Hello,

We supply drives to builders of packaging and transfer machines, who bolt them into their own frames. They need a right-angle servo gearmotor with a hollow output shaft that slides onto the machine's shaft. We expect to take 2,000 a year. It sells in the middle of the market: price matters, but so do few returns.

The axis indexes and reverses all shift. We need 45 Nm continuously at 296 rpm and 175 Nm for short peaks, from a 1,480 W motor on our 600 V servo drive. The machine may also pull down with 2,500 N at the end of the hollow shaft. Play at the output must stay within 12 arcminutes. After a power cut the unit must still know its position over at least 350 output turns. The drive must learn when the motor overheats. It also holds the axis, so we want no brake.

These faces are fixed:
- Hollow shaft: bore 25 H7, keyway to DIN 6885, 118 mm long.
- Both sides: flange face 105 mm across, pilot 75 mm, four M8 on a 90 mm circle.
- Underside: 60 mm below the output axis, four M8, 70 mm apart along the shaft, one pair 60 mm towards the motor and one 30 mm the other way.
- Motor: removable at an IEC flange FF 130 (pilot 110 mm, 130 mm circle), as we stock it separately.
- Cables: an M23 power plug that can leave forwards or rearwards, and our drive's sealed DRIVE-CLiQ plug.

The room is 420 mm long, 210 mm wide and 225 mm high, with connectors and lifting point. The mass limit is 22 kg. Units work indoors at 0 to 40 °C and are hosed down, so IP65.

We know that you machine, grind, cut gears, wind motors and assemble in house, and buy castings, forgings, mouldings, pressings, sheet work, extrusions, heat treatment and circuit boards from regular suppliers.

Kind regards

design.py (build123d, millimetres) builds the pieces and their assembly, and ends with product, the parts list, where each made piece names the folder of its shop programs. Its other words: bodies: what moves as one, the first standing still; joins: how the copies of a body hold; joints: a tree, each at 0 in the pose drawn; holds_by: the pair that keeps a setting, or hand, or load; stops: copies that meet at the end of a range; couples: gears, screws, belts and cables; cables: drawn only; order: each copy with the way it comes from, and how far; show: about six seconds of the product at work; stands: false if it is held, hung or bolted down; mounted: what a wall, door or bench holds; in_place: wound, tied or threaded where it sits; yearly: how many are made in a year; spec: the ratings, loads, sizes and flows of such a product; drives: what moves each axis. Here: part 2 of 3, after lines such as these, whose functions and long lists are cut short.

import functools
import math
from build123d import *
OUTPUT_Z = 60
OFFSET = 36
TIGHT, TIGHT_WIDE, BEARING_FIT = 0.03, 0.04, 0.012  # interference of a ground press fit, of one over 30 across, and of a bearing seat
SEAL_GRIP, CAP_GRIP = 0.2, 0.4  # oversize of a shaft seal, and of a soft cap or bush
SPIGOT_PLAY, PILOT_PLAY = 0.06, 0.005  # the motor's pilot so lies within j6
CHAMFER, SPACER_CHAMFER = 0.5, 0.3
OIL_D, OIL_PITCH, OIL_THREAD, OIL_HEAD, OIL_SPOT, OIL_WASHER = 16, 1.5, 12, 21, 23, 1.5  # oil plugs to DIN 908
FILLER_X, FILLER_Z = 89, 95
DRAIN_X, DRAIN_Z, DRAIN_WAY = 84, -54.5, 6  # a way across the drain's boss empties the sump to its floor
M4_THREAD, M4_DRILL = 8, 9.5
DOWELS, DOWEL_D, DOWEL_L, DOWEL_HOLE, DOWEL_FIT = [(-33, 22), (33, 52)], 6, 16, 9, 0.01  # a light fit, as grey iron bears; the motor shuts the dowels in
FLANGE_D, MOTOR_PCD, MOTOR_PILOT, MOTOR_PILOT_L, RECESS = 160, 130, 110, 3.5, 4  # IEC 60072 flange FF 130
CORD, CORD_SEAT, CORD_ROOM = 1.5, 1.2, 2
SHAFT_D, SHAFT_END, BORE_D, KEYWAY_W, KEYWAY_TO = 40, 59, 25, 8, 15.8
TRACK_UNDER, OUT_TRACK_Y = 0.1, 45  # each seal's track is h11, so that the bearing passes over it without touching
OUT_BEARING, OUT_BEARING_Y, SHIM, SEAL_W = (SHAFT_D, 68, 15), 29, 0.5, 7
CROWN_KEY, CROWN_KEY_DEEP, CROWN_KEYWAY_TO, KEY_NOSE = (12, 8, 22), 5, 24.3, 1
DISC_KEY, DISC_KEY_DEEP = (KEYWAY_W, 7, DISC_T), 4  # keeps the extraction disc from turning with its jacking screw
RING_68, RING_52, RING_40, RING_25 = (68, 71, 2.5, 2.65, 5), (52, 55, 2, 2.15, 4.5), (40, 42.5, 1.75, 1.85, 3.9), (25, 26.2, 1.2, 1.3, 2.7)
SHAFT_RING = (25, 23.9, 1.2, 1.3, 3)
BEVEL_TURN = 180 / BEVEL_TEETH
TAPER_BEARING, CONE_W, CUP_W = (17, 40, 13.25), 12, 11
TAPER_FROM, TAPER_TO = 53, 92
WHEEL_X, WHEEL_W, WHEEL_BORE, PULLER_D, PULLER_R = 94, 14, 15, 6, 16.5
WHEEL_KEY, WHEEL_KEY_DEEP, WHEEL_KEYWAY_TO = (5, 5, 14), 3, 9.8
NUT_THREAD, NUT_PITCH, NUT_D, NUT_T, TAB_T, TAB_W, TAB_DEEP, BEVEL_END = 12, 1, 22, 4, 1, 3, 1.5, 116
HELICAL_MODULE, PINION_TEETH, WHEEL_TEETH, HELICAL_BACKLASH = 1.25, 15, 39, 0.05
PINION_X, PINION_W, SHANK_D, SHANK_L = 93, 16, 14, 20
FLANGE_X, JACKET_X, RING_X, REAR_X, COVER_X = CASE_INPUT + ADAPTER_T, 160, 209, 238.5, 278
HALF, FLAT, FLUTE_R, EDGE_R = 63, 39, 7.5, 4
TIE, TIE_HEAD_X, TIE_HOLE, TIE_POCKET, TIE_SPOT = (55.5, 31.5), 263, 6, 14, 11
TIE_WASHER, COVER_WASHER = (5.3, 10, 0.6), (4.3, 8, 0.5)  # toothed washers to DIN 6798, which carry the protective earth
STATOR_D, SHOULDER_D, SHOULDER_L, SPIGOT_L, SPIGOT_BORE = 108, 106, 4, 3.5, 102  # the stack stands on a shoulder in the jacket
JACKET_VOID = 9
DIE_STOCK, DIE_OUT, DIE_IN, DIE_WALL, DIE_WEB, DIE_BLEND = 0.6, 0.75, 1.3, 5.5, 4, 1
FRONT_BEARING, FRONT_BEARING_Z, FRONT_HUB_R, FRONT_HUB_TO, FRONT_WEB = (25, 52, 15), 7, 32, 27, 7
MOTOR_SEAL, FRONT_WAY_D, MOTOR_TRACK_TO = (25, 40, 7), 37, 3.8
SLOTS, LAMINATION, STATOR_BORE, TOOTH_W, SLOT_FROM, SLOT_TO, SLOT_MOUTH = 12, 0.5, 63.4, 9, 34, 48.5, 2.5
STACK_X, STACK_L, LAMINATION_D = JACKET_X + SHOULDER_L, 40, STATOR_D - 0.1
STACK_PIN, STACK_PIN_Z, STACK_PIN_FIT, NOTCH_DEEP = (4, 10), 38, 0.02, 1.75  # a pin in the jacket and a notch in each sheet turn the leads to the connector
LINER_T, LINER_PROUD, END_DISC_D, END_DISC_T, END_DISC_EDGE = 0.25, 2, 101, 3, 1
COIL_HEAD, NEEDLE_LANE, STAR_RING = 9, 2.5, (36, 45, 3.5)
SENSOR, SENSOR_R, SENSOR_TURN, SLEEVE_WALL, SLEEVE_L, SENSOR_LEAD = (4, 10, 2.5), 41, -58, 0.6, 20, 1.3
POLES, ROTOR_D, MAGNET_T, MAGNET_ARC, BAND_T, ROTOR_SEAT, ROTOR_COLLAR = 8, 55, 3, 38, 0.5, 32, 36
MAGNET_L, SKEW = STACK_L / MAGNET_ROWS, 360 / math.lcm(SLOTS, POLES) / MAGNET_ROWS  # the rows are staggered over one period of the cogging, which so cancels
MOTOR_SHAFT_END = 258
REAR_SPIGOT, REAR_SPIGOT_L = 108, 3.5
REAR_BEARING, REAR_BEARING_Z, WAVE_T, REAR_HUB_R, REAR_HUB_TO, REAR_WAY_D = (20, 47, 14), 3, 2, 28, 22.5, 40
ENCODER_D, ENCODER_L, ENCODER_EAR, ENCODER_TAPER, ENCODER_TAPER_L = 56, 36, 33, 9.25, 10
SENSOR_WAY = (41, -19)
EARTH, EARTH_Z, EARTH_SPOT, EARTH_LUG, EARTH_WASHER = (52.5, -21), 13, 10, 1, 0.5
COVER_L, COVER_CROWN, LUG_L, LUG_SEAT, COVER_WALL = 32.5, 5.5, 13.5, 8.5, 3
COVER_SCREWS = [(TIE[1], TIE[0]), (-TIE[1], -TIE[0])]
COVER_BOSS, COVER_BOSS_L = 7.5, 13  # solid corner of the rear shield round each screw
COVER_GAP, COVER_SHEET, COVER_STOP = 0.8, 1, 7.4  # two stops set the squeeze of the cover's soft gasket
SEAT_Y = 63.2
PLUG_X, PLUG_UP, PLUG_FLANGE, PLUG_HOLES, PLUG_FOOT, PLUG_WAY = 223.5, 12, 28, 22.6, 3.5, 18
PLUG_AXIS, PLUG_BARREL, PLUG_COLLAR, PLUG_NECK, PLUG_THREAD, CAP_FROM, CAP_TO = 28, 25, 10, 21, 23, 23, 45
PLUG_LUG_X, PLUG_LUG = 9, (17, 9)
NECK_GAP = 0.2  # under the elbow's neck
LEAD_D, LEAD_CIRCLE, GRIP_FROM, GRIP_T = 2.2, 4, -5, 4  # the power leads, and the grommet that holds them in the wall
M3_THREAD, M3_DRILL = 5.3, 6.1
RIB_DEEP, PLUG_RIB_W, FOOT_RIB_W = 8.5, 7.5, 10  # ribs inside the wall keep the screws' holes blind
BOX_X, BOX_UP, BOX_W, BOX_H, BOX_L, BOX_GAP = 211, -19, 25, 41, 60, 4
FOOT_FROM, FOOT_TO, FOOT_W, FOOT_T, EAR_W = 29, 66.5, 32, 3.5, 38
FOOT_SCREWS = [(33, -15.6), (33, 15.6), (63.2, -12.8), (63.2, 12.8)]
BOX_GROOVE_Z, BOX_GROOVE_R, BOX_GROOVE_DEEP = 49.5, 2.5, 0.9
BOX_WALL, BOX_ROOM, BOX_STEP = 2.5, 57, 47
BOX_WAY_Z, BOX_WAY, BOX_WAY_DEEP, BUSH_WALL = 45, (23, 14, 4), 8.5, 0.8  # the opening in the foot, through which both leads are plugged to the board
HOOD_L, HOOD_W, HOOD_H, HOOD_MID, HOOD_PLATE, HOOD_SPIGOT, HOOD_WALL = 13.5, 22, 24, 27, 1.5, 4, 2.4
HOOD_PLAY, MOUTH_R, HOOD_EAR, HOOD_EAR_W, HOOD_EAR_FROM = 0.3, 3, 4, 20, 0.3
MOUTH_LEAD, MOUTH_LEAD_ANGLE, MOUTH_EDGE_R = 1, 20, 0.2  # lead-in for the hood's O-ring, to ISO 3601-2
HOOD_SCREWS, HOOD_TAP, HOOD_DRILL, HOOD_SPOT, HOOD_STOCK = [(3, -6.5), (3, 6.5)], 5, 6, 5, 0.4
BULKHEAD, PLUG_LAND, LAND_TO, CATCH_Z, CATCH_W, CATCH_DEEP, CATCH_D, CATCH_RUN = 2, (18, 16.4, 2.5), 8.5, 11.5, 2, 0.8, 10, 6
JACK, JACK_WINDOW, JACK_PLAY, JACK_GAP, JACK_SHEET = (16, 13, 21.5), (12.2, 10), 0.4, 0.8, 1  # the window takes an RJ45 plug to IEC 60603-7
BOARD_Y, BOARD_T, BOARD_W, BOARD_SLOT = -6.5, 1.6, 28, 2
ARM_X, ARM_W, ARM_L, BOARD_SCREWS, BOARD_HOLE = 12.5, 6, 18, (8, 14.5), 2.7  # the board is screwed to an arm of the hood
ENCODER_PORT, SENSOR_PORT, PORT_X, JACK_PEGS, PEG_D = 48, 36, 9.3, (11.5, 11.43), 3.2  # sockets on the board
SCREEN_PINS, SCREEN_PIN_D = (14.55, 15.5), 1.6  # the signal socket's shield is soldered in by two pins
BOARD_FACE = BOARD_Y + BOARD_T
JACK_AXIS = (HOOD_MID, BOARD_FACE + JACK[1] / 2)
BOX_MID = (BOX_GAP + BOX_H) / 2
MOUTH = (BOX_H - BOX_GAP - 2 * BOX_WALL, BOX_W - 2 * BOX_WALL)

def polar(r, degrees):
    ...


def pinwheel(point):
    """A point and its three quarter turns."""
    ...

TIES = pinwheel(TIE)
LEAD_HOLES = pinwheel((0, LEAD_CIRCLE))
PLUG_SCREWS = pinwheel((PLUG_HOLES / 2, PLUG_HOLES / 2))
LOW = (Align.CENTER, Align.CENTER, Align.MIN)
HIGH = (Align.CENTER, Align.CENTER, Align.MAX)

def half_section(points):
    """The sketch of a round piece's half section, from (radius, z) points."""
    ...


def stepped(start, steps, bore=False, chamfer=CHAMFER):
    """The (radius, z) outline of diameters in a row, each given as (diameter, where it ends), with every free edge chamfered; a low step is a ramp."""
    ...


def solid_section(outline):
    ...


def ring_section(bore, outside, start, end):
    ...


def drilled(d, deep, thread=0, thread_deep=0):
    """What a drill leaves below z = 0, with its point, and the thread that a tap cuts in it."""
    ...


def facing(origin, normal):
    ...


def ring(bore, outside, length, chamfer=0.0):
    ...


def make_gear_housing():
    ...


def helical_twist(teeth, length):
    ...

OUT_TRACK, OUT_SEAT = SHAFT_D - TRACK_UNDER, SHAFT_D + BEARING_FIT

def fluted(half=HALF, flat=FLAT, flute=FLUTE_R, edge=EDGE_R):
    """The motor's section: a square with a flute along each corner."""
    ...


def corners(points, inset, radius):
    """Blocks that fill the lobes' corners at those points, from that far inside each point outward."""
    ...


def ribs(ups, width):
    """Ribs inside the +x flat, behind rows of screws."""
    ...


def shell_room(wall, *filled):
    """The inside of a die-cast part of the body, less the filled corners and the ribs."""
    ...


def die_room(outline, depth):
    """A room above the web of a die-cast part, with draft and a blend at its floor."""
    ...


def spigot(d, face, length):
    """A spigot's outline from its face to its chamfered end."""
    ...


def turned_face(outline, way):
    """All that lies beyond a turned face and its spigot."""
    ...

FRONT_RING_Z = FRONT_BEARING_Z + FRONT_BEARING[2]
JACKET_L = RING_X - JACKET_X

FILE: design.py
JACKET_BORE = [(SHOULDER_D / 2 + CORD_ROOM, 0), (SHOULDER_D / 2 + CORD_ROOM, CORD_SEAT), *stepped(CORD_SEAT, [(SHOULDER_D, SHOULDER_L), (STATOR_D, JACKET_L - CORD_SEAT)], True, 0.3),
               (STATOR_D / 2 + CORD_ROOM, JACKET_L - CORD_SEAT), (STATOR_D / 2 + CORD_ROOM, JACKET_L)]
JACKET_HOLE = SHOULDER_D - 2
STACK_PIN_PLACE = facing((0, NOTCH_DEEP - 0.2 - LAMINATION_D / 2, STACK_PIN_Z), (0, -1, 0))


def jacket_section(bore):
    with BuildSketch() as sketch:
        add(fluted())
        Circle(bore / 2, mode=Mode.SUBTRACT)
        with Locations(*TIES):
            Circle(TIE_HOLE / 2, mode=Mode.SUBTRACT)
        with Locations(*pinwheel(TIE[::-1])):
            Circle(JACKET_VOID / 2, mode=Mode.SUBTRACT)
    return sketch.sketch


def make_stator_jacket():
    with BuildPart() as jacket:
        extrude(jacket_section(JACKET_HOLE), JACKET_L)
        revolve(solid_section(JACKET_BORE), Axis.Z, mode=Mode.SUBTRACT)
        with Locations(STACK_PIN_PLACE):
            Cylinder((STACK_PIN[0] - STACK_PIN_FIT) / 2, HALF, align=LOW, mode=Mode.SUBTRACT)
    return jacket.part


RING_L = REAR_X - RING_X
RING_SPIGOT = spigot(STATOR_D - SPIGOT_PLAY, 0, -SPIGOT_L)
RING_SEAT = [(REAR_SPIGOT / 2, RING_L - REAR_SPIGOT_L), (REAR_SPIGOT / 2, RING_L - CHAMFER), (REAR_SPIGOT / 2 + CHAMFER, RING_L)]


def seat_pad(up, width, length):
    """A pad on the +x flat, which is milled level for the connector or the box."""
    with BuildPart() as pad:
        with BuildSketch(Plane.XY.offset(-DIE_STOCK)):
            with Locations((SEAT_Y + DIE_STOCK + 0.4, up)):
                Rectangle(3.5, width, align=(Align.MAX, Align.CENTER))
        extrude(amount=length + 2 * DIE_STOCK, taper=DIE_OUT)
    return pad.part


def ring_casting():
    """The connector housing as it is cast, parted at its front face."""
    stock, top = DIE_STOCK, RING_L + DIE_STOCK
    pad = seat_pad(PLUG_UP, PLUG_FLANGE + 2, RING_L)
    room = die_room(shell_room(DIE_WALL, corners(TIES, 6.3, 6.3), ribs([PLUG_UP + s * PLUG_HOLES / 2 for s in (-1, 1)], PLUG_RIB_W)), top)
    with BuildPart() as casting:
        extrude(Plane.XY.offset(-stock) * fluted(), top + stock, taper=DIE_OUT)
        add(pad)
        revolve(solid_section([(STATOR_D / 2 + stock, -stock - SPIGOT_L), (STATOR_D / 2 + stock + 0.2, -stock)]), Axis.Z)
        add(room, mode=Mode.SUBTRACT)
        revolve(solid_section([(SPIGOT_BORE / 2, -stock - SPIGOT_L), (SPIGOT_BORE / 2 - 0.2, -stock), (SPIGOT_BORE / 2, DIE_WEB)]), Axis.Z, mode=Mode.SUBTRACT)
        with BuildSketch(Plane.XY.offset(DIE_WEB)):  # boss for the earth screw, its hole cored
            SlotCenterPoint((EARTH[0] + 2, EARTH[1]), EARTH, 9)
        extrude(amount=EARTH_Z + stock - DIE_WEB, taper=DIE_IN)
        with Locations((*EARTH, EARTH_Z + stock)):
            Cone(1.3, 1.55, M4_DRILL, align=HIGH, mode=Mode.SUBTRACT)
        with Locations(*[(x, y, -stock) for x, y in TIES]):
            Cone(TIE_HOLE / 2 - 0.2, TIE_HOLE / 2 + 0.4, top + stock, align=LOW, mode=Mode.SUBTRACT)
    return casting.part


def on_flat(z, up):
    """A place on the milled seat of a body part, looking out along +x."""
    return Plane((SEAT_Y, up, z), x_dir=(0, 0, 1), z_dir=(1, 0, 0)).location


def make_connector_housing():
    casting = ring_casting()
    with BuildPart() as housing:
        add(casting)
        revolve(turned_face(RING_SPIGOT, -1), Axis.Z, mode=Mode.SUBTRACT)
        split(bisect_by=Plane.XY.offset(RING_L), keep=Keep.BOTTOM)
        split(bisect_by=Plane.YZ.offset(SEAT_Y), keep=Keep.BOTTOM)
        revolve(solid_section(RING_SEAT), Axis.Z, mode=Mode.SUBTRACT)
        with Locations(on_flat(PLUG_X - RING_X, PLUG_UP)):
            Cylinder(PLUG_WAY / 2, 9, align=HIGH, mode=Mode.SUBTRACT)
            with Locations(*PLUG_SCREWS):
                add(drilled(2.5, M3_DRILL, 3, M3_THREAD), mode=Mode.SUBTRACT)
        with Locations((*EARTH, EARTH_Z)):  # a bare seat for the earth lug
            Cylinder(EARTH_SPOT / 2, RING_L, align=LOW, mode=Mode.SUBTRACT)
            add(drilled(3.3, M4_DRILL, 4, M4_THREAD), mode=Mode.SUBTRACT)
    return housing.part


REAR_L = COVER_X - REAR_X
REAR_PILOT = spigot(REAR_SPIGOT - SPIGOT_PLAY, 0, -REAR_SPIGOT_L)
REAR_SEAT_TO = REAR_BEARING_Z + REAR_BEARING[2] + WAVE_T
REAR_BORE = [(REAR_BEARING[1] / 2 + 1, -DIE_STOCK), (REAR_BEARING[1] / 2, 1 - DIE_STOCK), (REAR_BEARING[1] / 2, REAR_SEAT_TO)]
TIE_SEAT = TIE_HEAD_X - TIE_WASHER[2] - REAR_X
POCKET_INSET = TIE_POCKET - (HALF - TIE[0])
ENCODER_SCREWS = [(0, -ENCODER_EAR), (0, ENCODER_EAR)]


def rear_room():
    row = (FOOT_SCREWS[1][1] + FOOT_SCREWS[3][1]) / 2
    return shell_room(DIE_WALL, corners(TIES, POCKET_INSET + 3.7, 7), corners(COVER_SCREWS, COVER_BOSS, COVER_BOSS), ribs([BOX_UP - row, BOX_UP + row], FOOT_RIB_W))


def rear_casting():
    """The rear shield as it is cast, parted at its front face."""
    stock, top, seat = DIE_STOCK, REAR_L + DIE_STOCK, REAR_BEARING[1] / 2 - DIE_STOCK
    pad, room = seat_pad(BOX_UP, EAR_W, REAR_L), die_room(rear_room(), top)
    with BuildPart() as casting:
        extrude(Plane.XY.offset(-stock) * fluted(), top + stock, taper=DIE_OUT)
        add(pad)
        add(room, mode=Mode.SUBTRACT)
        extrude(Plane.XY.offset(TIE_SEAT + stock) * corners(TIES, POCKET_INSET, 4), top, taper=-DIE_IN, mode=Mode.SUBTRACT)
        outside = REAR_SPIGOT / 2 + stock
        revolve(half_section([(outside + 0.2, -stock), (outside, -stock - REAR_SPIGOT_L), (outside - 3.6, -stock - REAR_SPIGOT_L), (outside - 3.9, -stock)]), Axis.Z)
        with BuildSketch(Plane.XY.offset(DIE_WEB)):  # hub, with bosses for the encoder's torque support
            Circle(REAR_HUB_R)
            SlotCenterToCenter(2 * ENCODER_EAR, 7.5, rotation=90)
        extrude(amount=REAR_HUB_TO + stock - DIE_WEB, taper=DIE_IN)
        with BuildSketch(Plane.XY.offset(DIE_WEB)):  # ribs
            with PolarLocations((REAR_HUB_R + REAR_SPIGOT / 2) / 2, 4, start_angle=45):
                Rectangle(REAR_SPIGOT / 2 - REAR_HUB_R + 3, 3.5)
        extrude(amount=10, taper=2)
        revolve(solid_section([(seat + 0.2, -stock), (seat - 0.3, REAR_SEAT_TO - stock), (REAR_WAY_D / 2, REAR_SEAT_TO - stock), (REAR_WAY_D / 2 - 0.2, REAR_HUB_TO + stock)]), Axis.Z, mode=Mode.SUBTRACT)
        with Locations(*[(x, y, -stock) for x, y in TIES]):
            Cone(TIE_HOLE / 2 + 0.3, TIE_HOLE / 2 - 0.2, TIE_SEAT + 2 * stock, align=LOW, mode=Mode.SUBTRACT)
        with Locations(*[(x, y, -stock) for x, y in COVER_SCREWS]):  # the cover's bosses are cored from the front
            Cone(3.8, 3, REAR_L - COVER_BOSS_L + stock, align=LOW, mode=Mode.SUBTRACT)
        with Locations(*[(x, y, top) for x, y in COVER_SCREWS]):
            Cone(1.3, 1.55, M4_DRILL + stock, align=HIGH, mode=Mode.SUBTRACT)
        with Locations((*SENSOR_WAY, -stock)):  # way for the temperature sensor's lead
            Cone(4.2, 4, DIE_WEB + stock, align=LOW, mode=Mode.SUBTRACT)
    return casting.part


def way_sizes(by):
    """Length, width and corner radius of a line that far outside the opening for the box's leads."""
    return BOX_WAY[0] + 2 * by, BOX_WAY[1] + 2 * by, BOX_WAY[2] + by


def round_way(by):
    with BuildSketch() as sketch:
        RectangleRounded(*way_sizes(by))
    return sketch.sketch


def make_rear_shield():
    casting = rear_casting()
    with BuildPart() as shield:
        add(casting)
        revolve(turned_face(REAR_PILOT, -1), Axis.Z, mode=Mode.SUBTRACT)
        revolve(solid_section(REAR_BORE), Axis.Z, mode=Mode.SUBTRACT)
        split(bisect_by=Plane.XY.offset(REAR_L), keep=Keep.BOTTOM)
        split(bisect_by=Plane.YZ.offset(SEAT_Y), keep=Keep.BOTTOM)
        with Locations((0, 0, REAR_HUB_TO)):
            Cylinder(ENCODER_EAR + 6, 2, align=LOW, mode=Mode.SUBTRACT)
            with Locations(*ENCODER_SCREWS):
                add(drilled(2.5, 9, 3, 7.5), mode=Mode.SUBTRACT)
        with Locations(*[(x, y, REAR_L) for x, y in COVER_SCREWS]):
            add(drilled(3.3, M4_DRILL, 4, M4_THREAD), mode=Mode.SUBTRACT)
        with Locations(*[(x, y, TIE_SEAT) for x, y in TIES]):  # bare seats for the toothed washers
            Cylinder(TIE_SPOT / 2, REAR_L, align=LOW, mode=Mode.SUBTRACT)
        seat = on_flat(BOX_X - REAR_X, BOX_UP)
        extrude(seat * Pos(BOX_WAY_Z, 0) * round_way(0), -DIE_WALL - 1.5, mode=Mode.SUBTRACT)
        with Locations(*[seat * Pos(place) for place in FOOT_SCREWS]):
            add(drilled(2.5, M3_DRILL, 3, M3_THREAD), mode=Mode.SUBTRACT)
    return shield.part


def make_rear_gasket():
    room = shell_room(DIE_WALL - 0.5, corners(TIES, POCKET_INSET + 3.5, 7), corners(COVER_SCREWS, COVER_BOSS, COVER_BOSS))
    with BuildPart() as gasket:
        with BuildSketch():
            add(fluted(HALF - 0.5, FLAT - 0.5, FLUTE_R + 0.5))
            add(room, mode=Mode.SUBTRACT)
            with Locations(*COVER_SCREWS):
                Circle(COVER_STOP / 2 + 0.2, mode=Mode.SUBTRACT)
        extrude(amount=COVER_SHEET)
    return gasket.part


def crown_of_cover(inset):
    """What lies under the cover's curved back, that far inside it."""
    sag, reach = COVER_CROWN * ((HALF + 5) / HALF) ** 2, HALF + 5
    top = COVER_L + COVER_CROWN - inset
    with BuildSketch(Plane.XZ) as sketch:
        with BuildLine():
            ThreePointArc((-reach, top - sag), (0, top), (reach, top - sag))
            Polyline((reach, top - sag), (reach, -1), (-reach, -1), (-reach, top - sag))
        make_face()
    with BuildPart() as block:
        extrude(sketch.sketch, reach, both=True)
    return block.part


def make_rear_cover():
    high = COVER_L + COVER_CROWN + 1
    with BuildPart() as room:
        with BuildSketch():
            RectangleRounded(2 * (HALF - COVER_WALL), 2 * (FLAT - COVER_WALL), 3)
            add(corners(TIES, POCKET_INSET + COVER_WALL, 6), mode=Mode.SUBTRACT)
        extrude(amount=high, taper=DIE_IN)
        add(crown_of_cover(COVER_WALL), mode=Mode.INTERSECT)
        with BuildSketch():
            with Locations(*[(s * 1.5, s * (FLAT + HALF - 2 * COVER_WALL - 4) / 2) for s in (-1, 1)]):
                RectangleRounded(2 * (TIE[1] - POCKET_INSET - COVER_WALL), HALF - FLAT + 4, 3)
            RectangleRounded(2 * (FLAT - COVER_WALL), 2 * (TIE[0] - POCKET_INSET - COVER_WALL), 3)
        extrude(amount=LUG_L - COVER_WALL, taper=3)
        for x, y in TIES:  # the corners over the tie screws are cored
            with Locations((x, y)):
                Cone(4.8, 4, LUG_L - COVER_WALL if abs(y) > FLAT else COVER_L - COVER_WALL, align=LOW)
    with BuildPart() as cover:
        with BuildSketch():
            RectangleRounded(2 * HALF, 2 * FLAT, EDGE_R)
        extrude(amount=high, taper=DIE_OUT)
        add(crown_of_cover(0), mode=Mode.INTERSECT)
        fillet(cover.faces().sort_by(Axis.Z)[-1].edges(), 1)
        with BuildSketch():  # lugs
            add(fluted(HALF, FLAT - 0.1))
            Rectangle(2 * (FLAT + FLUTE_R - 1), 2 * HALF + 2, mode=Mode.INTERSECT)
            Rectangle(2 * HALF, 2 * (FLAT - 2), mode=Mode.SUBTRACT)
        extrude(amount=LUG_L, taper=DIE_OUT)
        extrude(Plane.XY.offset(LUG_SEAT) * corners(COVER_SCREWS, 5, 4), LUG_L - LUG_SEAT, taper=-3, mode=Mode.SUBTRACT)
        add(room.part, mode=Mode.SUBTRACT)
        with Locations(*[(x, y, -COVER_GAP) for x, y in COVER_SCREWS]):
            Cylinder(COVER_STOP / 2, COVER_GAP, align=LOW)
            Cone(4.5 / 2 + 0.25, 4.5 / 2, LUG_SEAT + COVER_GAP, align=LOW, mode=Mode.SUBTRACT)
    return cover.part


# ---------------------------------------------------------------- stator and rotor

def slot_outline():
    """One winding slot, between two teeth with parallel flanks, open toward the bore."""
    half = 180 / SLOTS
    points = [(STATOR_BORE / 2 - 1, SLOT_MOUTH / 2), (STATOR_BORE / 2 + 1, SLOT_MOUTH / 2)]
    points += [polar(r, half - math.degrees(math.asin(TOOTH_W / 2 / r))) for r in (SLOT_FROM, SLOT_TO)]
    return [(x, -y) for x, y in points] + [(SLOT_TO, 0)] + points[::-1]


NOTCH_W = STACK_PIN[0] + 0.1


def make_stator_lamination():
    with BuildPart() as lamination:
        with BuildSketch():
            Circle(LAMINATION_D / 2)
            Circle(STATOR_BORE / 2, mode=Mode.SUBTRACT)
            with PolarLocations(0, SLOTS, start_angle=180 / SLOTS):
                Polygon(*slot_outline(), align=None, mode=Mode.SUBTRACT)
            with Locations((0, -LAMINATION_D / 2)):
                Rectangle(NOTCH_W, 2 * NOTCH_DEEP, mode=Mode.SUBTRACT)
        extrude(amount=LAMINATION)
    return lamination.part


def make_slot_liner():  # folded to the slot, and reaching into both end discs
    with BuildSketch() as slot:
        Polygon(*slot_outline()[1:-1], align=None)
    with BuildPart() as liner:
        with BuildSketch():
            add(slot.sketch)
            add(offset(slot.sketch, -LINER_T, kind=Kind.INTERSECTION, mode=Mode.PRIVATE), mode=Mode.SUBTRACT)
            Rectangle(2 * SLOT_FROM, SLOT_MOUTH + 0.5, mode=Mode.SUBTRACT)
        extrude(amount=STACK_L + 2 * LINER_PROUD)
    return liner.part


def make_end_disc():  # covers the stack's stamped edges, and gives the wire a round edge to bend over
    with BuildPart() as tooth:
        with BuildSketch(Plane.YZ.offset(STATOR_BORE / 2 + 0.3)) as section:
            Rectangle(TOOTH_W, END_DISC_T, align=(Align.CENTER, Align.MIN))
            fillet(section.vertices().group_by(Axis.Y)[-1], END_DISC_EDGE)
        extrude(amount=SLOT_TO - STATOR_BORE / 2)
    with BuildPart() as disc:
        revolve(ring_section(2 * SLOT_TO, END_DISC_D, 0, END_DISC_T), Axis.Z)
        with PolarLocations(0, SLOTS):
            add(tooth.part)
    return disc.part


def make_stator_winding():  # twelve tooth coils and the ring that joins them in star
    half, over = math.pi / SLOTS, LINER_T + 0.02
    with BuildPart() as coil:
        for r in (SLOT_FROM + 0.1, SLOT_TO):
            with BuildSketch(Plane.YZ.offset(r)):
                with Locations((0, STACK_L / 2)):
                    RectangleRounded(2 * r * math.tan(half) - NEEDLE_LANE / math.cos(half), STACK_L + 2 * COIL_HEAD, COIL_HEAD - 2)
        loft()
        Cylinder(SLOT_TO - 2 * LINER_T, 4 * STACK_L, mode=Mode.INTERSECT)
        with BuildSketch(Plane.YZ):
            with Locations((0, STACK_L / 2)):
                RectangleRounded(TOOTH_W + 2 * over, STACK_L + 2 * END_DISC_T, END_DISC_EDGE)
        extrude(amount=SLOT_TO, mode=Mode.SUBTRACT)
    with BuildPart() as winding:
        with PolarLocations(0, SLOTS):
            add(coil.part)
        revolve(ring_section(2 * STAR_RING[0], 2 * STAR_RING[1], STACK_L + COIL_HEAD - 1, STACK_L + COIL_HEAD + STAR_RING[2]), Axis.Z)
    return winding.part


SLEEVE_H = SENSOR[2] + 2 * SLEEVE_WALL


def make_temperature_sensor():
    with BuildPart() as sensor:
        Box(*SENSOR, align=(Align.CENTER, Align.MIN, Align.CENTER))
    return sensor.part


def make_sensor_sleeve():  # shrunk onto the sensor and shut at one end; it reaches 9 along the insulated leads
    with BuildPart() as sleeve:
        with BuildSketch(Plane.ZX.offset(-SLEEVE_WALL)):
            RectangleRounded(SLEEVE_H, SENSOR[0] + 2 * SLEEVE_WALL, SLEEVE_WALL)
        extrude(amount=SLEEVE_L)
        Box(SENSOR[0] + 0.04, SLEEVE_L, SENSOR[2] + 0.04, align=(Align.CENTER, Align.MIN, Align.CENTER), mode=Mode.SUBTRACT)
    return sleeve.part


MOTOR_SHAFT_X = PINION_X + PINION_W
REAR_BEARING_X = REAR_X + REAR_BEARING_Z
MOTOR_TRACK = MOTOR_SEAL[0] - TRACK_UNDER
MOTOR_STEPS = [(d, x - MOTOR_SHAFT_X) for d, x in [(MOTOR_TRACK, FLANGE_X + MOTOR_TRACK_TO), (FRONT_BEARING[0] + BEARING_FIT, FLANGE_X + FRONT_RING_Z), (31, STACK_X - 5), (ROTOR_COLLAR, STACK_X),
                                                   (ROTOR_SEAT + TIGHT_WIDE, STACK_X + STACK_L), (26, REAR_BEARING_X), (REAR_BEARING[0] + BEARING_FIT, MOTOR_SHAFT_END)]]
MOTOR_SHAFT_L = MOTOR_SHAFT_END - MOTOR_SHAFT_X
SHAFT_RING_Z = FLANGE_X + FRONT_BEARING_Z - SHAFT_RING[2] - MOTOR_SHAFT_X
SHANK_HOLE = SHANK_L + 3
ENCODER_CONE = [((ENCODER_TAPER - (ENCODER_TAPER_L + 1) / 10) / 2, MOTOR_SHAFT_L - ENCODER_TAPER_L - 1), (ENCODER_TAPER / 2, MOTOR_SHAFT_L)]  # taper 1 : 10
ENCODER_THREAD, ENCODER_DRILL = 23, 26


def make_motor_shaft():
    with BuildPart() as shaft:
        revolve(solid_section(stepped(0, MOTOR_STEPS)), Axis.Z)
        revolve(ring_section(SHAFT_RING[1], SHAFT_RING[0] + 1, SHAFT_RING_Z, SHAFT_RING_Z + SHAFT_RING[3]), Axis.Z, mode=Mode.SUBTRACT)
        revolve(solid_section(stepped(0, [(SHANK_D, SHANK_HOLE)], True)[:2] + [(SHANK_D / 2, SHANK_HOLE)]), Axis.Z, mode=Mode.SUBTRACT)
        revolve(solid_section(ENCODER_CONE), Axis.Z, mode=Mode.SUBTRACT)
        with Locations((0, 0, MOTOR_SHAFT_L)):
            add(drilled(4.2, ENCODER_DRILL, 5, ENCODER_THREAD), mode=Mode.SUBTRACT)
    return shaft.part


ROTOR_SLEEVE = (ROTOR_SEAT, ROTOR_D - 0.1, STACK_L)


def make_rotor_sleeve():
    return ring(*ROTOR_SLEEVE, CHAMFER)


def make_rotor_magnet():
    with BuildPart() as magnet:
        revolve(ring_section(ROTOR_D, ROTOR_D + 2 * MAGNET_T, 0, MAGNET_L), Axis.Z, MAGNET_ARC)
    return magnet.part


def make_rotor_band():
    return ring(ROTOR_D + 2 * MAGNET_T + 0.04, ROTOR_D + 2 * (MAGNET_T + BAND_T), STACK_L)


ENCODER_X = REAR_X + REAR_HUB_TO
ENCODER_BOLT = 31


def make_encoder_body():  # with its spring torque support
    with BuildPart() as body:
        with BuildSketch():
            SlotCenterToCenter(2 * ENCODER_EAR, 8, rotation=90)
            with Locations(*ENCODER_SCREWS):
                Circle(3.2 / 2, mode=Mode.SUBTRACT)
        extrude(amount=0.8)
        revolve(solid_section([(17, 0), (17, 3), (ENCODER_D / 2, 3), (ENCODER_D / 2, ENCODER_L - 1), (ENCODER_D / 2 - 1, ENCODER_L)]), Axis.Z)
        revolve(solid_section([(6.05, 0), (6.05, 6), (9.05, 6), (9.05, 20.1), (6.05, 20.1), (6.05, ENCODER_L)]), Axis.Z, mode=Mode.SUBTRACT)
    return body.part


def make_encoder_shaft():
    mouth = MOTOR_SHAFT_END - ENCODER_X
    with BuildPart() as shaft:
        revolve(half_section([(2.65, mouth - ENCODER_TAPER_L), ((ENCODER_TAPER - ENCODER_TAPER_L / 10) / 2, mouth - ENCODER_TAPER_L), (ENCODER_TAPER / 2, mouth), (ENCODER_TAPER / 2, mouth + 1),
                              (6, mouth + 1), (6, 6.05), (9, 6.05), (9, 20.05), (6, 20.05), (6, ENCODER_BOLT - 5), (2.65, ENCODER_BOLT - 5)]), Axis.Z)
    return shaft.part


# ---------------------------------------------------------------- connector, interface box and board

def make_power_connector():
    """The elbow of the angled M23 receptacle, its barrel along +x; its neck swivels in the flange."""
    r = PLUG_BARREL / 2
    with BuildPart() as elbow:
        with Locations((0, 0, PLUG_COLLAR)):
            Cylinder(r, PLUG_AXIS + r, align=LOW)
        mitre = Plane((0, 0, PLUG_AXIS), z_dir=(1, 0, 1))
        split(bisect_by=mitre, keep=Keep.BOTTOM)
        mirror(about=mitre)
        extrude(elbow.faces().sort_by(Axis.X)[-1], CAP_FROM - PLUG_AXIS + PLUG_COLLAR)
        with Locations((0, 0, PLUG_COLLAR)):
            Cylinder((PLUG_NECK - 0.1) / 2, PLUG_COLLAR - NECK_GAP, align=HIGH)
        split(bisect_by=Plane.XY.offset(PLUG_AXIS + r - 0.8), keep=Keep.BOTTOM)
        revolve(Plane.YZ.shift_origin((0, 0, PLUG_AXIS)) * solid_section([(PLUG_THREAD / 2, CAP_FROM), (PLUG_THREAD / 2, CAP_TO - 4)]), Axis((0, 0, PLUG_AXIS), (1, 0, 0)))
        with BuildSketch(Plane.XZ):  # clamping lugs of the two shells
            with Locations((PLUG_LUG_X, PLUG_AXIS)):
                SlotOverall(*PLUG_LUG, rotation=90)
        extrude(amount=r + 0.7, both=True)
        for side in (-1, 1):  # each lug is a U-shaped rim round a recess
            with BuildSketch(Plane.XZ.offset(side * (r + 0.7))):
                with Locations((PLUG_LUG_X, PLUG_AXIS - 2)):
                    SlotOverall(PLUG_LUG[0] + 1, PLUG_LUG[1] - 3, rotation=90)
            extrude(amount=2.5, both=True, mode=Mode.SUBTRACT)
        revolve(Plane.YZ.shift_origin((0, 0, PLUG_AXIS)) * ring_section(PLUG_BARREL - 1.2, PLUG_BARREL + 1, CAP_FROM - 2.2, CAP_FROM - 1.2), Axis((0, 0, PLUG_AXIS), (1, 0, 0)), mode=Mode.SUBTRACT)
    return elbow.part


def make_connector_flange():
    with BuildPart() as flange:
        with BuildSketch():
            RectangleRounded(PLUG_FLANGE, PLUG_FLANGE, 2.5)
            with Locations(*PLUG_SCREWS):
                Circle(3.2 / 2, mode=Mode.SUBTRACT)
        extrude(amount=PLUG_FOOT)
        Cylinder(PLUG_BARREL / 2 + 0.5, PLUG_COLLAR, align=LOW)
        Cylinder(PLUG_NECK / 2, PLUG_COLLAR, align=LOW, mode=Mode.SUBTRACT)
        Cylinder(PLUG_NECK / 2 + CORD_ROOM, CORD_SEAT, align=LOW, mode=Mode.SUBTRACT)
    return flange.part


def make_connector_cap():
    length, r = CAP_TO - CAP_FROM, PLUG_THREAD / 2
    with BuildPart() as cap:
        revolve(half_section([(r, 0), (12.3, 0), (13.3, 1), (13.3, length - 4), (14.3, length - 3.5), (14.3, length - 0.8), (13.5, length), (0, length), (0, length - 2), (r, length - 2)]), Axis.Z)
        with BuildSketch(Plane.XY.offset(4)):
            with PolarLocations(17.7, 8):
                Circle(5)
        extrude(amount=length - 8, mode=Mode.SUBTRACT)
    return cap.part


def box_room():
    """The box's inside, which a slide forms from the front."""
    with BuildPart() as room:
        for section, end in (((*MOUTH, MOUTH_R), BOX_STEP), ((MOUTH[0] - 0.9, 16, 1), BOX_ROOM)):
            with BuildSketch(Plane.XY.offset(-1)):
                with Locations((BOX_MID, 0)):
                    RectangleRounded(*section)
            extrude(amount=end + 1, taper=0.75)
        with Locations((BOX_MID, BOARD_Y + BOARD_T / 2, BOX_ROOM)):  # slot for the board's end
            Box(BOARD_W - 7.6, BOARD_T + 0.2, BOARD_SLOT, align=LOW)
    return room.part

def box_casting():
    """The interface box as it is cast, parted along its middle; x points away from the motor."""
    with BuildPart() as casting:
        with BuildSketch(Plane.XZ):
            Polygon((BOX_GAP, -DIE_STOCK), (BOX_H, -DIE_STOCK), (BOX_H, BOX_L + 0.5), (FOOT_T - 1, BOX_L + 2.5), (FOOT_T - 1, FOOT_FROM), (BOX_GAP, FOOT_FROM - 1.5), align=None)
        extrude(amount=BOX_W / 2, taper=DIE_OUT)
        fillet(casting.faces().sort_by(Axis.Y)[0].edges().sort_by(Axis.X)[-1], 1)
        with BuildSketch(Plane.XZ.offset(BOX_W / 2 - 2.9)):  # scallop over the rear screws
            with BuildLine():
                ThreePointArc((BOX_H - 4, BOX_L - 8), (BOX_H - 11, BOX_L - 3.2), (BOX_H - 22, BOX_L - 1.5))
                Polyline((BOX_H - 22, BOX_L - 1.5), (BOX_H - 22, BOX_L), (BOX_H + 1, BOX_L), (BOX_H + 1, FOOT_TO), (0, FOOT_TO), (0, BOX_L - 8), (BOX_H - 4, BOX_L - 8))
            make_face()
        extrude(amount=3, mode=Mode.SUBTRACT)
        with BuildSketch(Plane.YZ):  # groove beside the scallop
            with Locations((BOX_GROOVE_DEEP - BOX_GROOVE_R - BOX_W / 2, BOX_GROOVE_Z)):
                Circle(BOX_GROOVE_R)
        extrude(amount=BOX_H, mode=Mode.SUBTRACT)
        with BuildSketch(Plane.XZ):
            Polygon((-DIE_STOCK, FOOT_FROM), (FOOT_T, FOOT_FROM), (FOOT_T, FOOT_TO), (-DIE_STOCK, FOOT_TO), align=None)
        extrude(amount=FOOT_W / 2, taper=DIE_OUT)
        with BuildSketch(Plane.XZ):  # ears for the front screws
            Polygon((-DIE_STOCK, FOOT_FROM), (FOOT_T, FOOT_FROM), (FOOT_T, FOOT_FROM + 8), (-DIE_STOCK, FOOT_FROM + 8), align=None)
        extrude(amount=EAR_W / 2, taper=DIE_OUT)
        with BuildSketch(Plane.XZ):  # boss for the hood's screws
            with Locations((HOOD_EAR_FROM, -DIE_STOCK)):
                Rectangle(BOX_GAP + 1, HOOD_DRILL + 3, align=Align.MIN)
        extrude(amount=HOOD_EAR_W / 2, taper=DIE_OUT)
        mirror(about=Plane.XZ)
        add(box_room(), mode=Mode.SUBTRACT)
    return casting.part


def round_spigot(by):
    """Length, width and corner radius of a line that far outside the hood's spigot."""
    by -= HOOD_PLAY / 2
    return MOUTH[0] + 2 * by, MOUTH[1] + 2 * by, MOUTH_R + by


def make_interface_box():
    casting = box_casting()
    with BuildPart() as box:
        add(casting)
        split(bisect_by=Plane.XY, keep=Keep.TOP)
        split(bisect_by=Plane.YZ, keep=Keep.TOP)
        foot = Plane((0, 0, BOX_WAY_Z), x_dir=(0, 0, 1), z_dir=(1, 0, 0))
        with BuildSketch(foot):
            with Locations(*[(z - BOX_WAY_Z, y) for z, y in FOOT_SCREWS]):
                Circle(3.4 / 2)
            add(round_way(0))
        extrude(amount=BOX_WAY_DEEP, mode=Mode.SUBTRACT)
        extrude(foot * round_way(CORD_ROOM), CORD_SEAT, mode=Mode.SUBTRACT)  # seat of the O-ring
        with BuildSketch():  # seat of the hood's O-ring
            with Locations((BOX_MID, 0)):
                RectangleRounded(*round_spigot(CORD_SEAT))
        extrude(amount=MOUTH_LEAD + CORD_ROOM, mode=Mode.SUBTRACT)
        with BuildSketch(Plane.XY.offset(MOUTH_LEAD)):  # its lead-in, with both edges rounded
            with Locations((BOX_MID, 0)):
                RectangleRounded(*round_spigot(CORD_SEAT))
        extrude(amount=-MOUTH_LEAD, taper=-MOUTH_LEAD_ANGLE, mode=Mode.SUBTRACT)
        mouth = box.faces().sort_by(Axis.Z)[0].inner_wires()[0].edges()
        fillet(mouth + box.edges().filter_by_position(Axis.Z, MOUTH_LEAD - 0.01, MOUTH_LEAD + 0.01), MOUTH_EDGE_R)
        with Locations(*[facing((x, y, 0), (0, 0, -1)) for x, y in HOOD_SCREWS]):
            add(drilled(2.05, HOOD_DRILL, 2.5, HOOD_TAP), mode=Mode.SUBTRACT)
    return box.part


HOOD_WAY = (HOOD_H - 2 * HOOD_WALL, HOOD_W - 2 * HOOD_WALL)


def hood_casting():
    """The hood as it is cast, parted where it meets the box. A bulkhead shuts it but for the socket's window."""
    land = [size - 2 * HOOD_STOCK for size in PLUG_LAND]
    with BuildPart() as hood:
        with BuildSketch():
            with Locations((BOX_MID, 0)):
                RectangleRounded(BOX_H - BOX_GAP - 0.6, BOX_W - 0.4, 1)
        extrude(amount=-HOOD_PLATE, taper=2)
        with BuildSketch():
            with Locations((HOOD_MID, 0)):
                RectangleRounded(HOOD_H, HOOD_W, 3)
        extrude(amount=-HOOD_L, taper=1.5)
        with BuildSketch():
            with Locations((BOX_MID, 0)):
                RectangleRounded(*round_spigot(0))
        extrude(amount=HOOD_SPIGOT, taper=1)
        with BuildSketch():  # collar that pushes the O-ring past the box's lead-in
            with Locations((BOX_MID, 0)):
                RectangleRounded(*round_spigot(CORD_SEAT - HOOD_PLAY / 2))
        extrude(amount=MOUTH_LEAD, taper=3)
        with BuildSketch():  # ear for the screws
            with Locations((HOOD_EAR_FROM, 0)):
                RectangleRounded(HOOD_MID - HOOD_H / 2 + 1.5, HOOD_EAR_W, 1.5, align=(Align.MIN, Align.CENTER))
        extrude(amount=-HOOD_EAR - HOOD_STOCK, taper=1.5)
        with Locations(*HOOD_SCREWS):
            Cone(1.45, 1.35, HOOD_EAR + HOOD_STOCK, align=HIGH, mode=Mode.SUBTRACT)
        with BuildSketch(Plane.XY.offset(HOOD_SPIGOT)):  # arm for the board
            with Locations((ARM_X, BOARD_FACE - HOOD_STOCK)):
                Rectangle(ARM_W, ARM_W + HOOD_STOCK, align=(Align.CENTER, Align.MIN))
        extrude(amount=ARM_L - HOOD_SPIGOT, taper=0.75)
        for sizes, start, end in (((*HOOD_WAY, 1), -LAND_TO, -HOOD_L), (land, -BULKHEAD, -LAND_TO)):
            with BuildSketch(Plane.XY.offset(start)):
                with Locations((HOOD_MID, 0)):
                    RectangleRounded(*sizes)
            extrude(amount=end - start, taper=-DIE_IN, mode=Mode.SUBTRACT)
        for sizes, length in ((JACK_WINDOW, -BULKHEAD), ((JACK[0] + JACK_PLAY, JACK[1] + JACK_PLAY), HOOD_SPIGOT)):  # window, and the socket's pocket
            with BuildSketch():
                with Locations(JACK_AXIS):
                    RectangleRounded(*sizes, 0.5)
            extrude(amount=length, taper=-DIE_IN, mode=Mode.SUBTRACT)
    return hood.part


CATCH_X = HOOD_WAY[0] / 2 + CATCH_DEEP - CATCH_D / 2


def make_socket_hood():
    """The shroud into which the sealed signal plug latches; its spigot closes the box's mouth."""
    casting = hood_casting()
    with BuildPart() as hood:
        add(casting)
        with BuildSketch(Plane.XY.offset(-BULKHEAD)):
            with Locations((HOOD_MID, 0)):
                RectangleRounded(*PLUG_LAND)
        extrude(amount=-HOOD_L, mode=Mode.SUBTRACT)
        with BuildSketch(Plane.XY.offset(-CATCH_Z)):
            with Locations((HOOD_MID - CATCH_X, 0), (HOOD_MID + CATCH_X, 0)):
                SlotCenterToCenter(CATCH_RUN, CATCH_D, rotation=90)
        extrude(amount=CATCH_W, mode=Mode.SUBTRACT)
        with Locations(*[(x, y, -HOOD_EAR) for x, y in HOOD_SCREWS]):  # bare seats, through which the cable's screen is earthed
            Cylinder(HOOD_SPOT / 2, HOOD_EAR, align=HIGH, mode=Mode.SUBTRACT)
        with Locations((ARM_X, BOARD_FACE, HOOD_SPIGOT)):
            Box(ARM_W, 2 * HOOD_STOCK, ARM_L, align=(Align.CENTER, Align.MAX, Align.MIN), mode=Mode.SUBTRACT)
        with Locations(*[facing((ARM_X, BOARD_FACE, z), (0, 1, 0)) for z in BOARD_SCREWS]):
            Cylinder(2.5 / 2, ARM_W, align=LOW, mode=Mode.SUBTRACT)
    return hood.part


def cord_ring(length, width, corner):
    """An O-ring that lies along a rectangle with round corners."""
    with BuildSketch() as line:
        RectangleRounded(length, width, corner)
    with BuildPart() as cord:
        with BuildSketch(Plane.XZ):
            with Locations((length / 2, 0)):
                Circle(CORD / 2)
        sweep(path=line.wire())
    return cord.part


def make_hood_o_ring():
    return cord_ring(*round_spigot(CORD_SEAT / 2))


def make_box_o_ring():
    return cord_ring(*way_sizes(CORD_ROOM - CORD / 2))


def make_socket_gasket():  # between the bulkhead and the socket's face
    with BuildPart() as gasket:
        with BuildSketch():
            RectangleRounded(*JACK[:2], 0.5)
            RectangleRounded(*JACK_WINDOW, 0.5, mode=Mode.SUBTRACT)
        extrude(amount=JACK_SHEET)
    return gasket.part


def make_signal_socket():  # its pins are not drawn
    with BuildPart() as socket:
        with BuildSketch():
            RectangleRounded(*JACK[:2], 0.3)
        extrude(amount=JACK[2])
        Box(*(size - 0.3 for size in JACK_WINDOW), 13, align=LOW, mode=Mode.SUBTRACT)
        with Locations(*[facing((s * JACK_PEGS[1] / 2, -JACK[1] / 2, JACK_PEGS[0] - JACK_GAP), (0, -1, 0)) for s in (-1, 1)]):
            Cylinder(PEG_D / 2 - 0.05, BOARD_T + 1, align=LOW)
    return socket.part


def make_socket_cap():
    mouth = 2 * (HOOD_L - LAND_TO) * math.tan(math.radians(DIE_IN))
    with BuildPart() as cap:
        with BuildSketch():
            RectangleRounded(*(size + mouth + CAP_GRIP for size in HOOD_WAY), 1.5)
        extrude(amount=2.5)
        chamfer(cap.faces().sort_by(Axis.Z)[-1].edges(), CHAMFER)
        with BuildSketch():
            RectangleRounded(HOOD_H - 2, HOOD_W - 2, 3)
        extrude(amount=-1.5)
        with BuildSketch(Plane.XZ):  # pull tab
            with Locations((5, -3)):
                SlotOverall(8, 7, rotation=90)
        extrude(amount=6, both=True)
    return cap.part


def board_outline():
    """Corners of the board; x runs from the box's mouth to its end, y away from the motor. Its front edge stands on the hood's spigot, which sets the squeeze of the socket's gasket."""
    low, high, end = BOX_MID - BOARD_W / 2, BOX_MID + BOARD_W / 2, BOX_ROOM - 0.3
    return [(HOOD_SPIGOT, low), (end, low), (end, low + 4), (end + BOARD_SLOT, low + 4), (end + BOARD_SLOT, high - 4), (end, high - 4), (end, high), (HOOD_SPIGOT, high)]


PEG_HOLES, SCREEN_HOLES = [[(x, HOOD_MID + s * apart / 2) for s in (-1, 1)] for x, apart in (JACK_PEGS, SCREEN_PINS)]


def make_interface_board():
    with BuildPart() as board:
        with BuildSketch():
            Polygon(*board_outline(), align=None)
            with Locations(*PEG_HOLES):
                Circle(PEG_D / 2, mode=Mode.SUBTRACT)
            with Locations(*SCREEN_HOLES):
                Circle(SCREEN_PIN_D / 2, mode=Mode.SUBTRACT)
            with Locations(*[(x, ARM_X) for x in BOARD_SCREWS]):
                Circle(BOARD_HOLE / 2, mode=Mode.SUBTRACT)
        extrude(amount=BOARD_T)
    return board.part


# ---------------------------------------------------------------- bought parts

def socket_screw(d, length, head_d, head_h, key):
    with BuildPart() as screw:
        revolve(solid_section([(d * 0.42, -length), (d / 2, d * 0.08 - length), (d / 2, 0), (head_d / 2, 0), (head_d / 2, head_h * 0.9), (head_d / 2 - head_h * 0.1, head_h)]), Axis.Z)
        with BuildSketch(Plane.XY.offset(head_h)):
            RegularPolygon(key / 2, 6, major_radius=False)
        extrude(amount=-head_h * 0.55, mode=Mode.SUBTRACT)
    return screw.part


def make_motor_screw():
    return socket_screw(8, 20, 13, 8, 6)


def make_adapter_screw():
    return socket_screw(8, 16, 13, 8, 6)


def make_tie_screw():
    return socket_screw(5, 120, 8.5, 5, 4)


def make_jacking_screw():
    return socket_screw(5, 8, 8.5, 5, 4)


def make_encoder_bolt():
    return socket_screw(5, 50, 8.5, 5, 4)


def make_rear_cover_screw():
    return socket_screw(4, 16, 7, 4, 3)


def make_earth_screw():
    return socket_screw(4, 8, 7, 4, 3)


def make_connector_screw():
    return socket_screw(3, 8, 5.5, 3, 2.5)


def make_foot_screw():
    return socket_screw(3, 8, 5.5, 3, 2.5)


def make_encoder_screw():
    return socket_screw(3, 6, 5.5, 3, 2.5)


def make_hood_screw():
    return socket_screw(2.5, 8, 4.5, 2.5, 2)


def make_board_screw():
    return socket_screw(2.5, 6, 4.5, 2.5, 2)


def make_cover_screw():
    with BuildPart() as screw:
        revolve(solid_section([(1.6, -10), (2, -9.6), (2, -2.48), (4.48, 0)]), Axis.Z)
        with BuildSketch():
            RegularPolygon(1.25, 6, major_radius=False)
        extrude(amount=-1.8, mode=Mode.SUBTRACT)
    return screw.part


def make_earth_washer():
    return ring(4.3, 9, EARTH_WASHER)


def toothed_washer(bore, outside, thick):
    with BuildPart() as washer:
        with BuildSketch():
            Circle(outside / 2)
            Circle(bore / 2, mode=Mode.SUBTRACT)
            with PolarLocations(outside / 2, 12):
                Rectangle((outside - bore) / 2, 0.4, mode=Mode.SUBTRACT)
        extrude(amount=thick)
    return washer.part


def make_tie_washer():
    return toothed_washer(*TIE_WASHER)


def make_cover_washer():
    return toothed_washer(*COVER_WASHER)


def make_earth_lug():
    with BuildPart() as lug:
        with BuildSketch():
            Circle(4)
            Rectangle(4, 12, align=(Align.CENTER, Align.MIN))
            Circle(2.15, mode=Mode.SUBTRACT)
        extrude(amount=EARTH_LUG)
        with Locations((0, 9, 0)):
            Box(4, 6, 3.5, align=LOW)
    return lug.part


def make_lead_grommet():
    with BuildPart() as grommet:
        revolve(half_section([(1.5, -1), (5, -1), (5, 0), (4, 0), (4, DIE_WEB), (4.4, DIE_WEB), (4.4, DIE_WEB + 1), (3.4, DIE_WEB + 2.5), (1.5, DIE_WEB + 2.5)]), Axis.Z)
    return grommet.part


def make_lead_bush():  # lines the way through the rear shield's wall, and stands into the box's foot
    wall = SEAT_Y - HALF + DIE_WALL
    with BuildPart() as bush:
        for by, start, end in ((1, -wall - 1, -wall), (CAP_GRIP / 2, -wall, -0.5), (-0.1, -0.5, 2)):
            extrude(Plane.XY.offset(start) * round_way(by), end - start)
        extrude(round_way(-BUSH_WALL), 2 * wall, both=True, mode=Mode.SUBTRACT)
    return bush.part


def make_power_lead_grommet():
    with BuildPart() as grommet:
        revolve(solid_section(stepped(0, [(PLUG_WAY + CAP_GRIP, GRIP_T)])), Axis.Z)
        with Locations(*LEAD_HOLES):
            Cylinder(LEAD_D / 2, GRIP_T, align=LOW, mode=Mode.SUBTRACT)
    return grommet.part


def make_oil_plug_washer():
    return ring(OIL_D + 0.2, 20, OIL_WASHER)


def make_oil_plug():
    with BuildPart() as plug:
        revolve(solid_section([(OIL_D / 2 - 1, -OIL_THREAD), (OIL_D / 2, 1 - OIL_THREAD), (OIL_D / 2, 0), (OIL_HEAD / 2, 0), (OIL_HEAD / 2, 2.4), (OIL_HEAD / 2 - 0.6, 3)]), Axis.Z)
        with BuildSketch(Plane.XY.offset(3)):
            RegularPolygon(4, 6, major_radius=False)
        extrude(amount=-7, mode=Mode.SUBTRACT)
    return plug.part


def make_hole_plug():
    with BuildPart() as plug:
        revolve(half_section([(0, 0), (2.8, 0), (2.8, -6), (4, -6), (4, 0), (5.3, 0), (5.3, 0.7), (4.6, 1.1), (0, 1.3)]), Axis.Z)
    return plug.part


def make_eyebolt():  # DIN 580 M8
    with BuildPart() as bolt:
        with Locations(Plane.YZ.shift_origin((0, 0, 19))):
            Torus(14, 4)
        revolve(solid_section([(3.4, -13), (4, -12.4), (4, 0), (10, 0), (10, 3.5), (8.5, 6), (4.5, 8.5)]), Axis.Z)
    return bolt.part


def make_bore_cap():  # its skirt grips with two barbs
    skirt, barb = (BORE_D + CAP_GRIP / 2) / 2, (BORE_D + CAP_GRIP) / 2
    with BuildPart() as cap:
        revolve(half_section([(0, 0), (skirt - 1, 0), (skirt - 1, -9), (skirt - 0.4, -9), (barb, -7), (skirt, -6.7), (skirt, -5), (barb, -4), (skirt, -3.7), (skirt, 0), (15.3, 0), (15.3, 0.8), (14.8, 1.2), (0, 1.2)]), Axis.Z)
    return cap.part


def dowel_pin(d, length):
    with BuildPart() as dowel:
        revolve(solid_section(stepped(0, [(d, length)], chamfer=d / 10)), Axis.Z)
    return dowel.part


def make_dowel():
    return dowel_pin(DOWEL_D, DOWEL_L)


def make_stack_pin():
    return dowel_pin(*STACK_PIN)


def make_crown_key():  # its square, chamfered nose finds the keyway before the fit grips
    width, height, length = CROWN_KEY
    with BuildPart() as key:
        with BuildSketch(Plane.YZ) as outline:
            Circle(width / 2)
            Rectangle(width, length - width / 2, align=(Align.CENTER, Align.MIN))
            chamfer(outline.vertices().group_by(Axis.Y)[-1], KEY_NOSE)
        extrude(amount=height)
    return key.part


def square_key(width, height, length):
    with BuildPart() as key:
        Box(height, width, length, align=(Align.MIN, Align.CENTER, Align.CENTER))
    return key.part


def make_wheel_key():  # square-ended, so that it bears over the wheel's whole width
    return square_key(*WHEEL_KEY)


def make_disc_key():
    return square_key(*DISC_KEY)


def retaining_ring(seat, groove, thick, groove_w, width):
    """A ring to DIN 472, or to DIN 471 if its groove is smaller than its seat, with its two eyes."""
    way = -1 if groove > seat else 1
    eye = groove / 2 + way * width * 0.75
    with BuildPart() as clip:
        with BuildSketch():
            Circle(max(groove / 2, groove / 2 + way * width))
            Circle(min(groove / 2, groove / 2 + way * width), mode=Mode.SUBTRACT)
            eyes = [polar(eye, s * math.degrees(1.4 * width / eye)) for s in (-1, 1)]
            with Locations(*eyes):
                Circle(width * 0.62)
            Rectangle(groove, 1.5 * width, align=(Align.MIN, Align.CENTER), mode=Mode.SUBTRACT)
            with Locations(*eyes):
                Circle(width / 4, mode=Mode.SUBTRACT)
        extrude(amount=thick)
    return clip.part


def make_output_ring():
    return retaining_ring(*RING_68)


def make_pinion_ring():
    return retaining_ring(*RING_40)


def make_disc_ring():
    return retaining_ring(*RING_25)


def make_shield_ring():
    return retaining_ring(*RING_52)


def make_shaft_ring():
    return retaining_ring(*SHAFT_RING)


def make_output_shim():
    return ring(55, OUT_BEARING[1] - 0.1, SHIM)


def make_pinion_shim():
    return ring(28, TAPER_BEARING[1] - 0.1, SHIM)


def raceway(bore, outside, width, play):
    """The line between a ball bearing's rings; the row of balls goes with the inner ring."""
    r, row = bore / 2 + 0.16 * (outside - bore) + play, 0.12 * (outside - bore)
    return [(r, 0), (r, 0.3 * width - play), (r + row, 0.3 * width - play), (r + row, 0.7 * width + play), (r, 0.7 * width + play), (r, width)]


def inner_race(bore, outside, width):
    with BuildPart() as race:
        revolve(half_section(raceway(bore, outside, width, 0) + stepped(0, [(bore, width)], True, 0.6)[::-1]), Axis.Z)
    return race.part


def outer_race(bore, outside, width):
    with BuildPart() as race:
        revolve(half_section(stepped(0, [(outside, width)], chamfer=0.6) + raceway(bore, outside, width, 0.03)[::-1]), Axis.Z)
    return race.part


def make_output_inner_race():
    return inner_race(*OUT_BEARING)


def make_output_outer_race():
    return outer_race(*OUT_BEARING)


def make_front_inner_race():
    return inner_race(*FRONT_BEARING)


def make_front_outer_race():
    return outer_race(*FRONT_BEARING)


def make_rear_inner_race():
    return inner_race(*REAR_BEARING)


def make_rear_outer_race():
    return outer_race(*REAR_BEARING)


def make_bearing_cone():
    bore = stepped(0, [(TAPER_BEARING[0], CONE_W)], True, 1)
    with BuildPart() as cone:
        revolve(half_section([*bore, (12, CONE_W), (15.5, CONE_W - 1), (17.7, TAPER_BEARING[2] - CUP_W), (13.5, 0)]), Axis.Z)
    return cone.part


def make_bearing_cup():
    start = TAPER_BEARING[2] - CUP_W
    with BuildPart() as cup:
        revolve(half_section([*stepped(start, [(TAPER_BEARING[1], TAPER_BEARING[2])]), (15.55, TAPER_BEARING[2]), (15.55, CONE_W - 1), (17.75, start)]), Axis.Z)
    return cup.part


def lip_seal(shaft, outside, width):
    """A radial shaft seal to DIN 3760; its closed face is at z = width."""
    r, R = shaft / 2, (outside + SEAL_GRIP) / 2
    with BuildPart() as seal:
        revolve(half_section([(R - 0.5, 0), (R, 0.8), (R, width - 0.4), (R - 0.4, width), (r + 0.1, width), (r + 0.1, width - 0.8), (r + 0.9, width - 2), (r - 0.15, 1.8), (r + 1, 0.5), (r + 2.5, 0.5), (r + 2.5, width - 2.2), (R - 1.8, width - 2.2), (R - 1.8, 0)]), Axis.Z)
    return seal.part


def make_output_seal():
    blank = lip_seal(OUT_TRACK, OUT_BEARING[1], SEAL_W)
    with BuildPart() as seal:
        add(blank)
        with BuildSketch(Plane.XY.offset(SEAL_W)):  # moulding dimples
            for r, start in ((24.5, 0), (30, 15)):
                with PolarLocations(r, 10, start):
                    Circle(0.7)
        extrude(amount=-0.6, mode=Mode.SUBTRACT)
    return seal.part


def make_motor_seal():
    return lip_seal(MOTOR_TRACK, *MOTOR_SEAL[1:])


def o_ring(bore):
    with BuildPart() as cord:
        Torus((bore + CORD) / 2, CORD / 2)
    return cord.part


def make_flange_o_ring():
    return o_ring(MOTOR_PILOT)


def make_shoulder_o_ring():
    return o_ring(SHOULDER_D)


def make_jacket_o_ring():
    return o_ring(STATOR_D)


def make_connector_o_ring():
    return o_ring(PLUG_NECK)


def make_wave_spring():  # drawn as a plain ring of its fitted height
    return ring(REAR_WAY_D, REAR_BEARING[1] - 0.6, WAVE_T)


def make_locking_plate():
    with BuildPart() as plate:
        with BuildSketch():
            Circle(8.5)
            with PolarLocations(10, 9):
                Rectangle(5, TAB_W)
            Circle(NUT_THREAD / 2 + 0.1, mode=Mode.SUBTRACT)
            with Locations((TAB_DEEP - NUT_THREAD / 2 - 0.1, 0)):
                Rectangle(2.5, TAB_W - 0.1, align=(Align.MAX, Align.CENTER))
        extrude(amount=TAB_T)
    return plate.part


def make_slotted_nut():
    blank = ring(NUT_THREAD, NUT_D, NUT_T, 0.4)
    with BuildPart() as nut:
        add(blank)
        with PolarLocations(NUT_D / 2, 4):
            Box(4, TAB_W, NUT_T, align=LOW, mode=Mode.SUBTRACT)
    return nut.part


# ---------------------------------------------------------------- places

def on_output(y, turn=0, flip=False):
    """On the output axis at y, with z along +y, or along -y if flipped."""
    return Plane((0, y, OUTPUT_Z), x_dir=(1, 0, 0), z_dir=(0, -1 if flip else 1, 0)).location * Rot(0, 0, turn)


def on_pinion(x, turn=0, flip=False, at=(0, 0)):
    """On the bevel pinion's axis at x, or beside it, with z along +x, or along -x if flipped."""
    return Plane((x, at[0], OUTPUT_Z + at[1]), x_dir=(0, 1, 0), z_dir=(-1 if flip else 1, 0, 0)).location * Rot(0, 0, turn)


def on_motor(x, turn=0, flip=False, at=(0, 0)):
    return on_pinion(x, turn, flip, (at[0], at[1] + OFFSET))


MOTOR_Z = OUTPUT_Z + OFFSET
HOUSING_PLACE = Pos(0, 0, OUTPUT_Z)
OIL_SEATS = [HOUSING_PLACE * place for place in (Pos(FILLER_X, 0, FILLER_Z), facing((DRAIN_X, 0, DRAIN_Z), (0, 0, -1)))]
COVER_SQUEEZE, JACK_SQUEEZE = (COVER_SHEET - COVER_GAP) / 2, (JACK_SHEET - JACK_GAP) / 2  # on each side of a gasket
BOX_PLACE = on_motor(BOX_X, at=(SEAT_Y, BOX_UP))
PLUG_PLACE = on_motor(PLUG_X) * on_flat(0, PLUG_UP)
FOOT_PLACE = on_motor(BOX_X) * on_flat(0, BOX_UP)
# The pinion is turned so that a tooth stands in the wheel's topmost space.
PINION_TURN = 270 - helical_twist(PINION_TEETH, WHEEL_X - PINION_X) - (BEVEL_TURN + 180 / WHEEL_TEETH - 90) * WHEEL_TEETH / PINION_TEETH
LAMINATIONS = round(STACK_L / LAMINATION)
STAR_X = STACK_X + STACK_L + COIL_HEAD + STAR_RING[2]
SENSOR_PLACE = on_motor(STAR_X + SLEEVE_H / 2, SENSOR_TURN) * Pos(SENSOR_R, -SLEEVE_L / 2)

if __name__ == "__main__":
    output_inner, output_outer, cone, cup = make_output_inner_race(), make_output_outer_race(), make_bearing_cone(), make_bearing_cup()
    output_ring, pinion_ring, disc_ring, shim, output_seal = make_output_ring(), make_pinion_ring(), make_disc_ring(), make_output_shim(), make_output_seal()
    cover_screw, adapter_screw, motor_screw, tie_screw = make_cover_screw(), make_adapter_screw(), make_motor_screw(), make_tie_screw()
    rear_screw, connector_screw, foot_screw, encoder_screw = make_rear_cover_screw(), make_connector_screw(), make_foot_screw(), make_encoder_screw()
    dowel, oil_plug, hole_plug, liner, end_disc = make_dowel(), make_oil_plug(), make_hole_plug(), make_slot_liner(), make_end_disc()
    tie_washer, cover_washer, board_screw = make_tie_washer(), make_cover_washer(), make_board_screw()
    lamination, magnet, pinion_shim, oil_washer, hood_screw = make_stator_lamination(), make_rotor_magnet(), make_pinion_shim(), make_oil_plug_washer(), make_hood_screw()
    sides = [(1, False), (-1, True)]
    tapers = [on_pinion(TAPER_FROM), on_pinion(TAPER_TO, flip=True)]
    assembly = Compound(children=[
        HOUSING_PLACE * make_gear_housing(),  # Gear housing-1
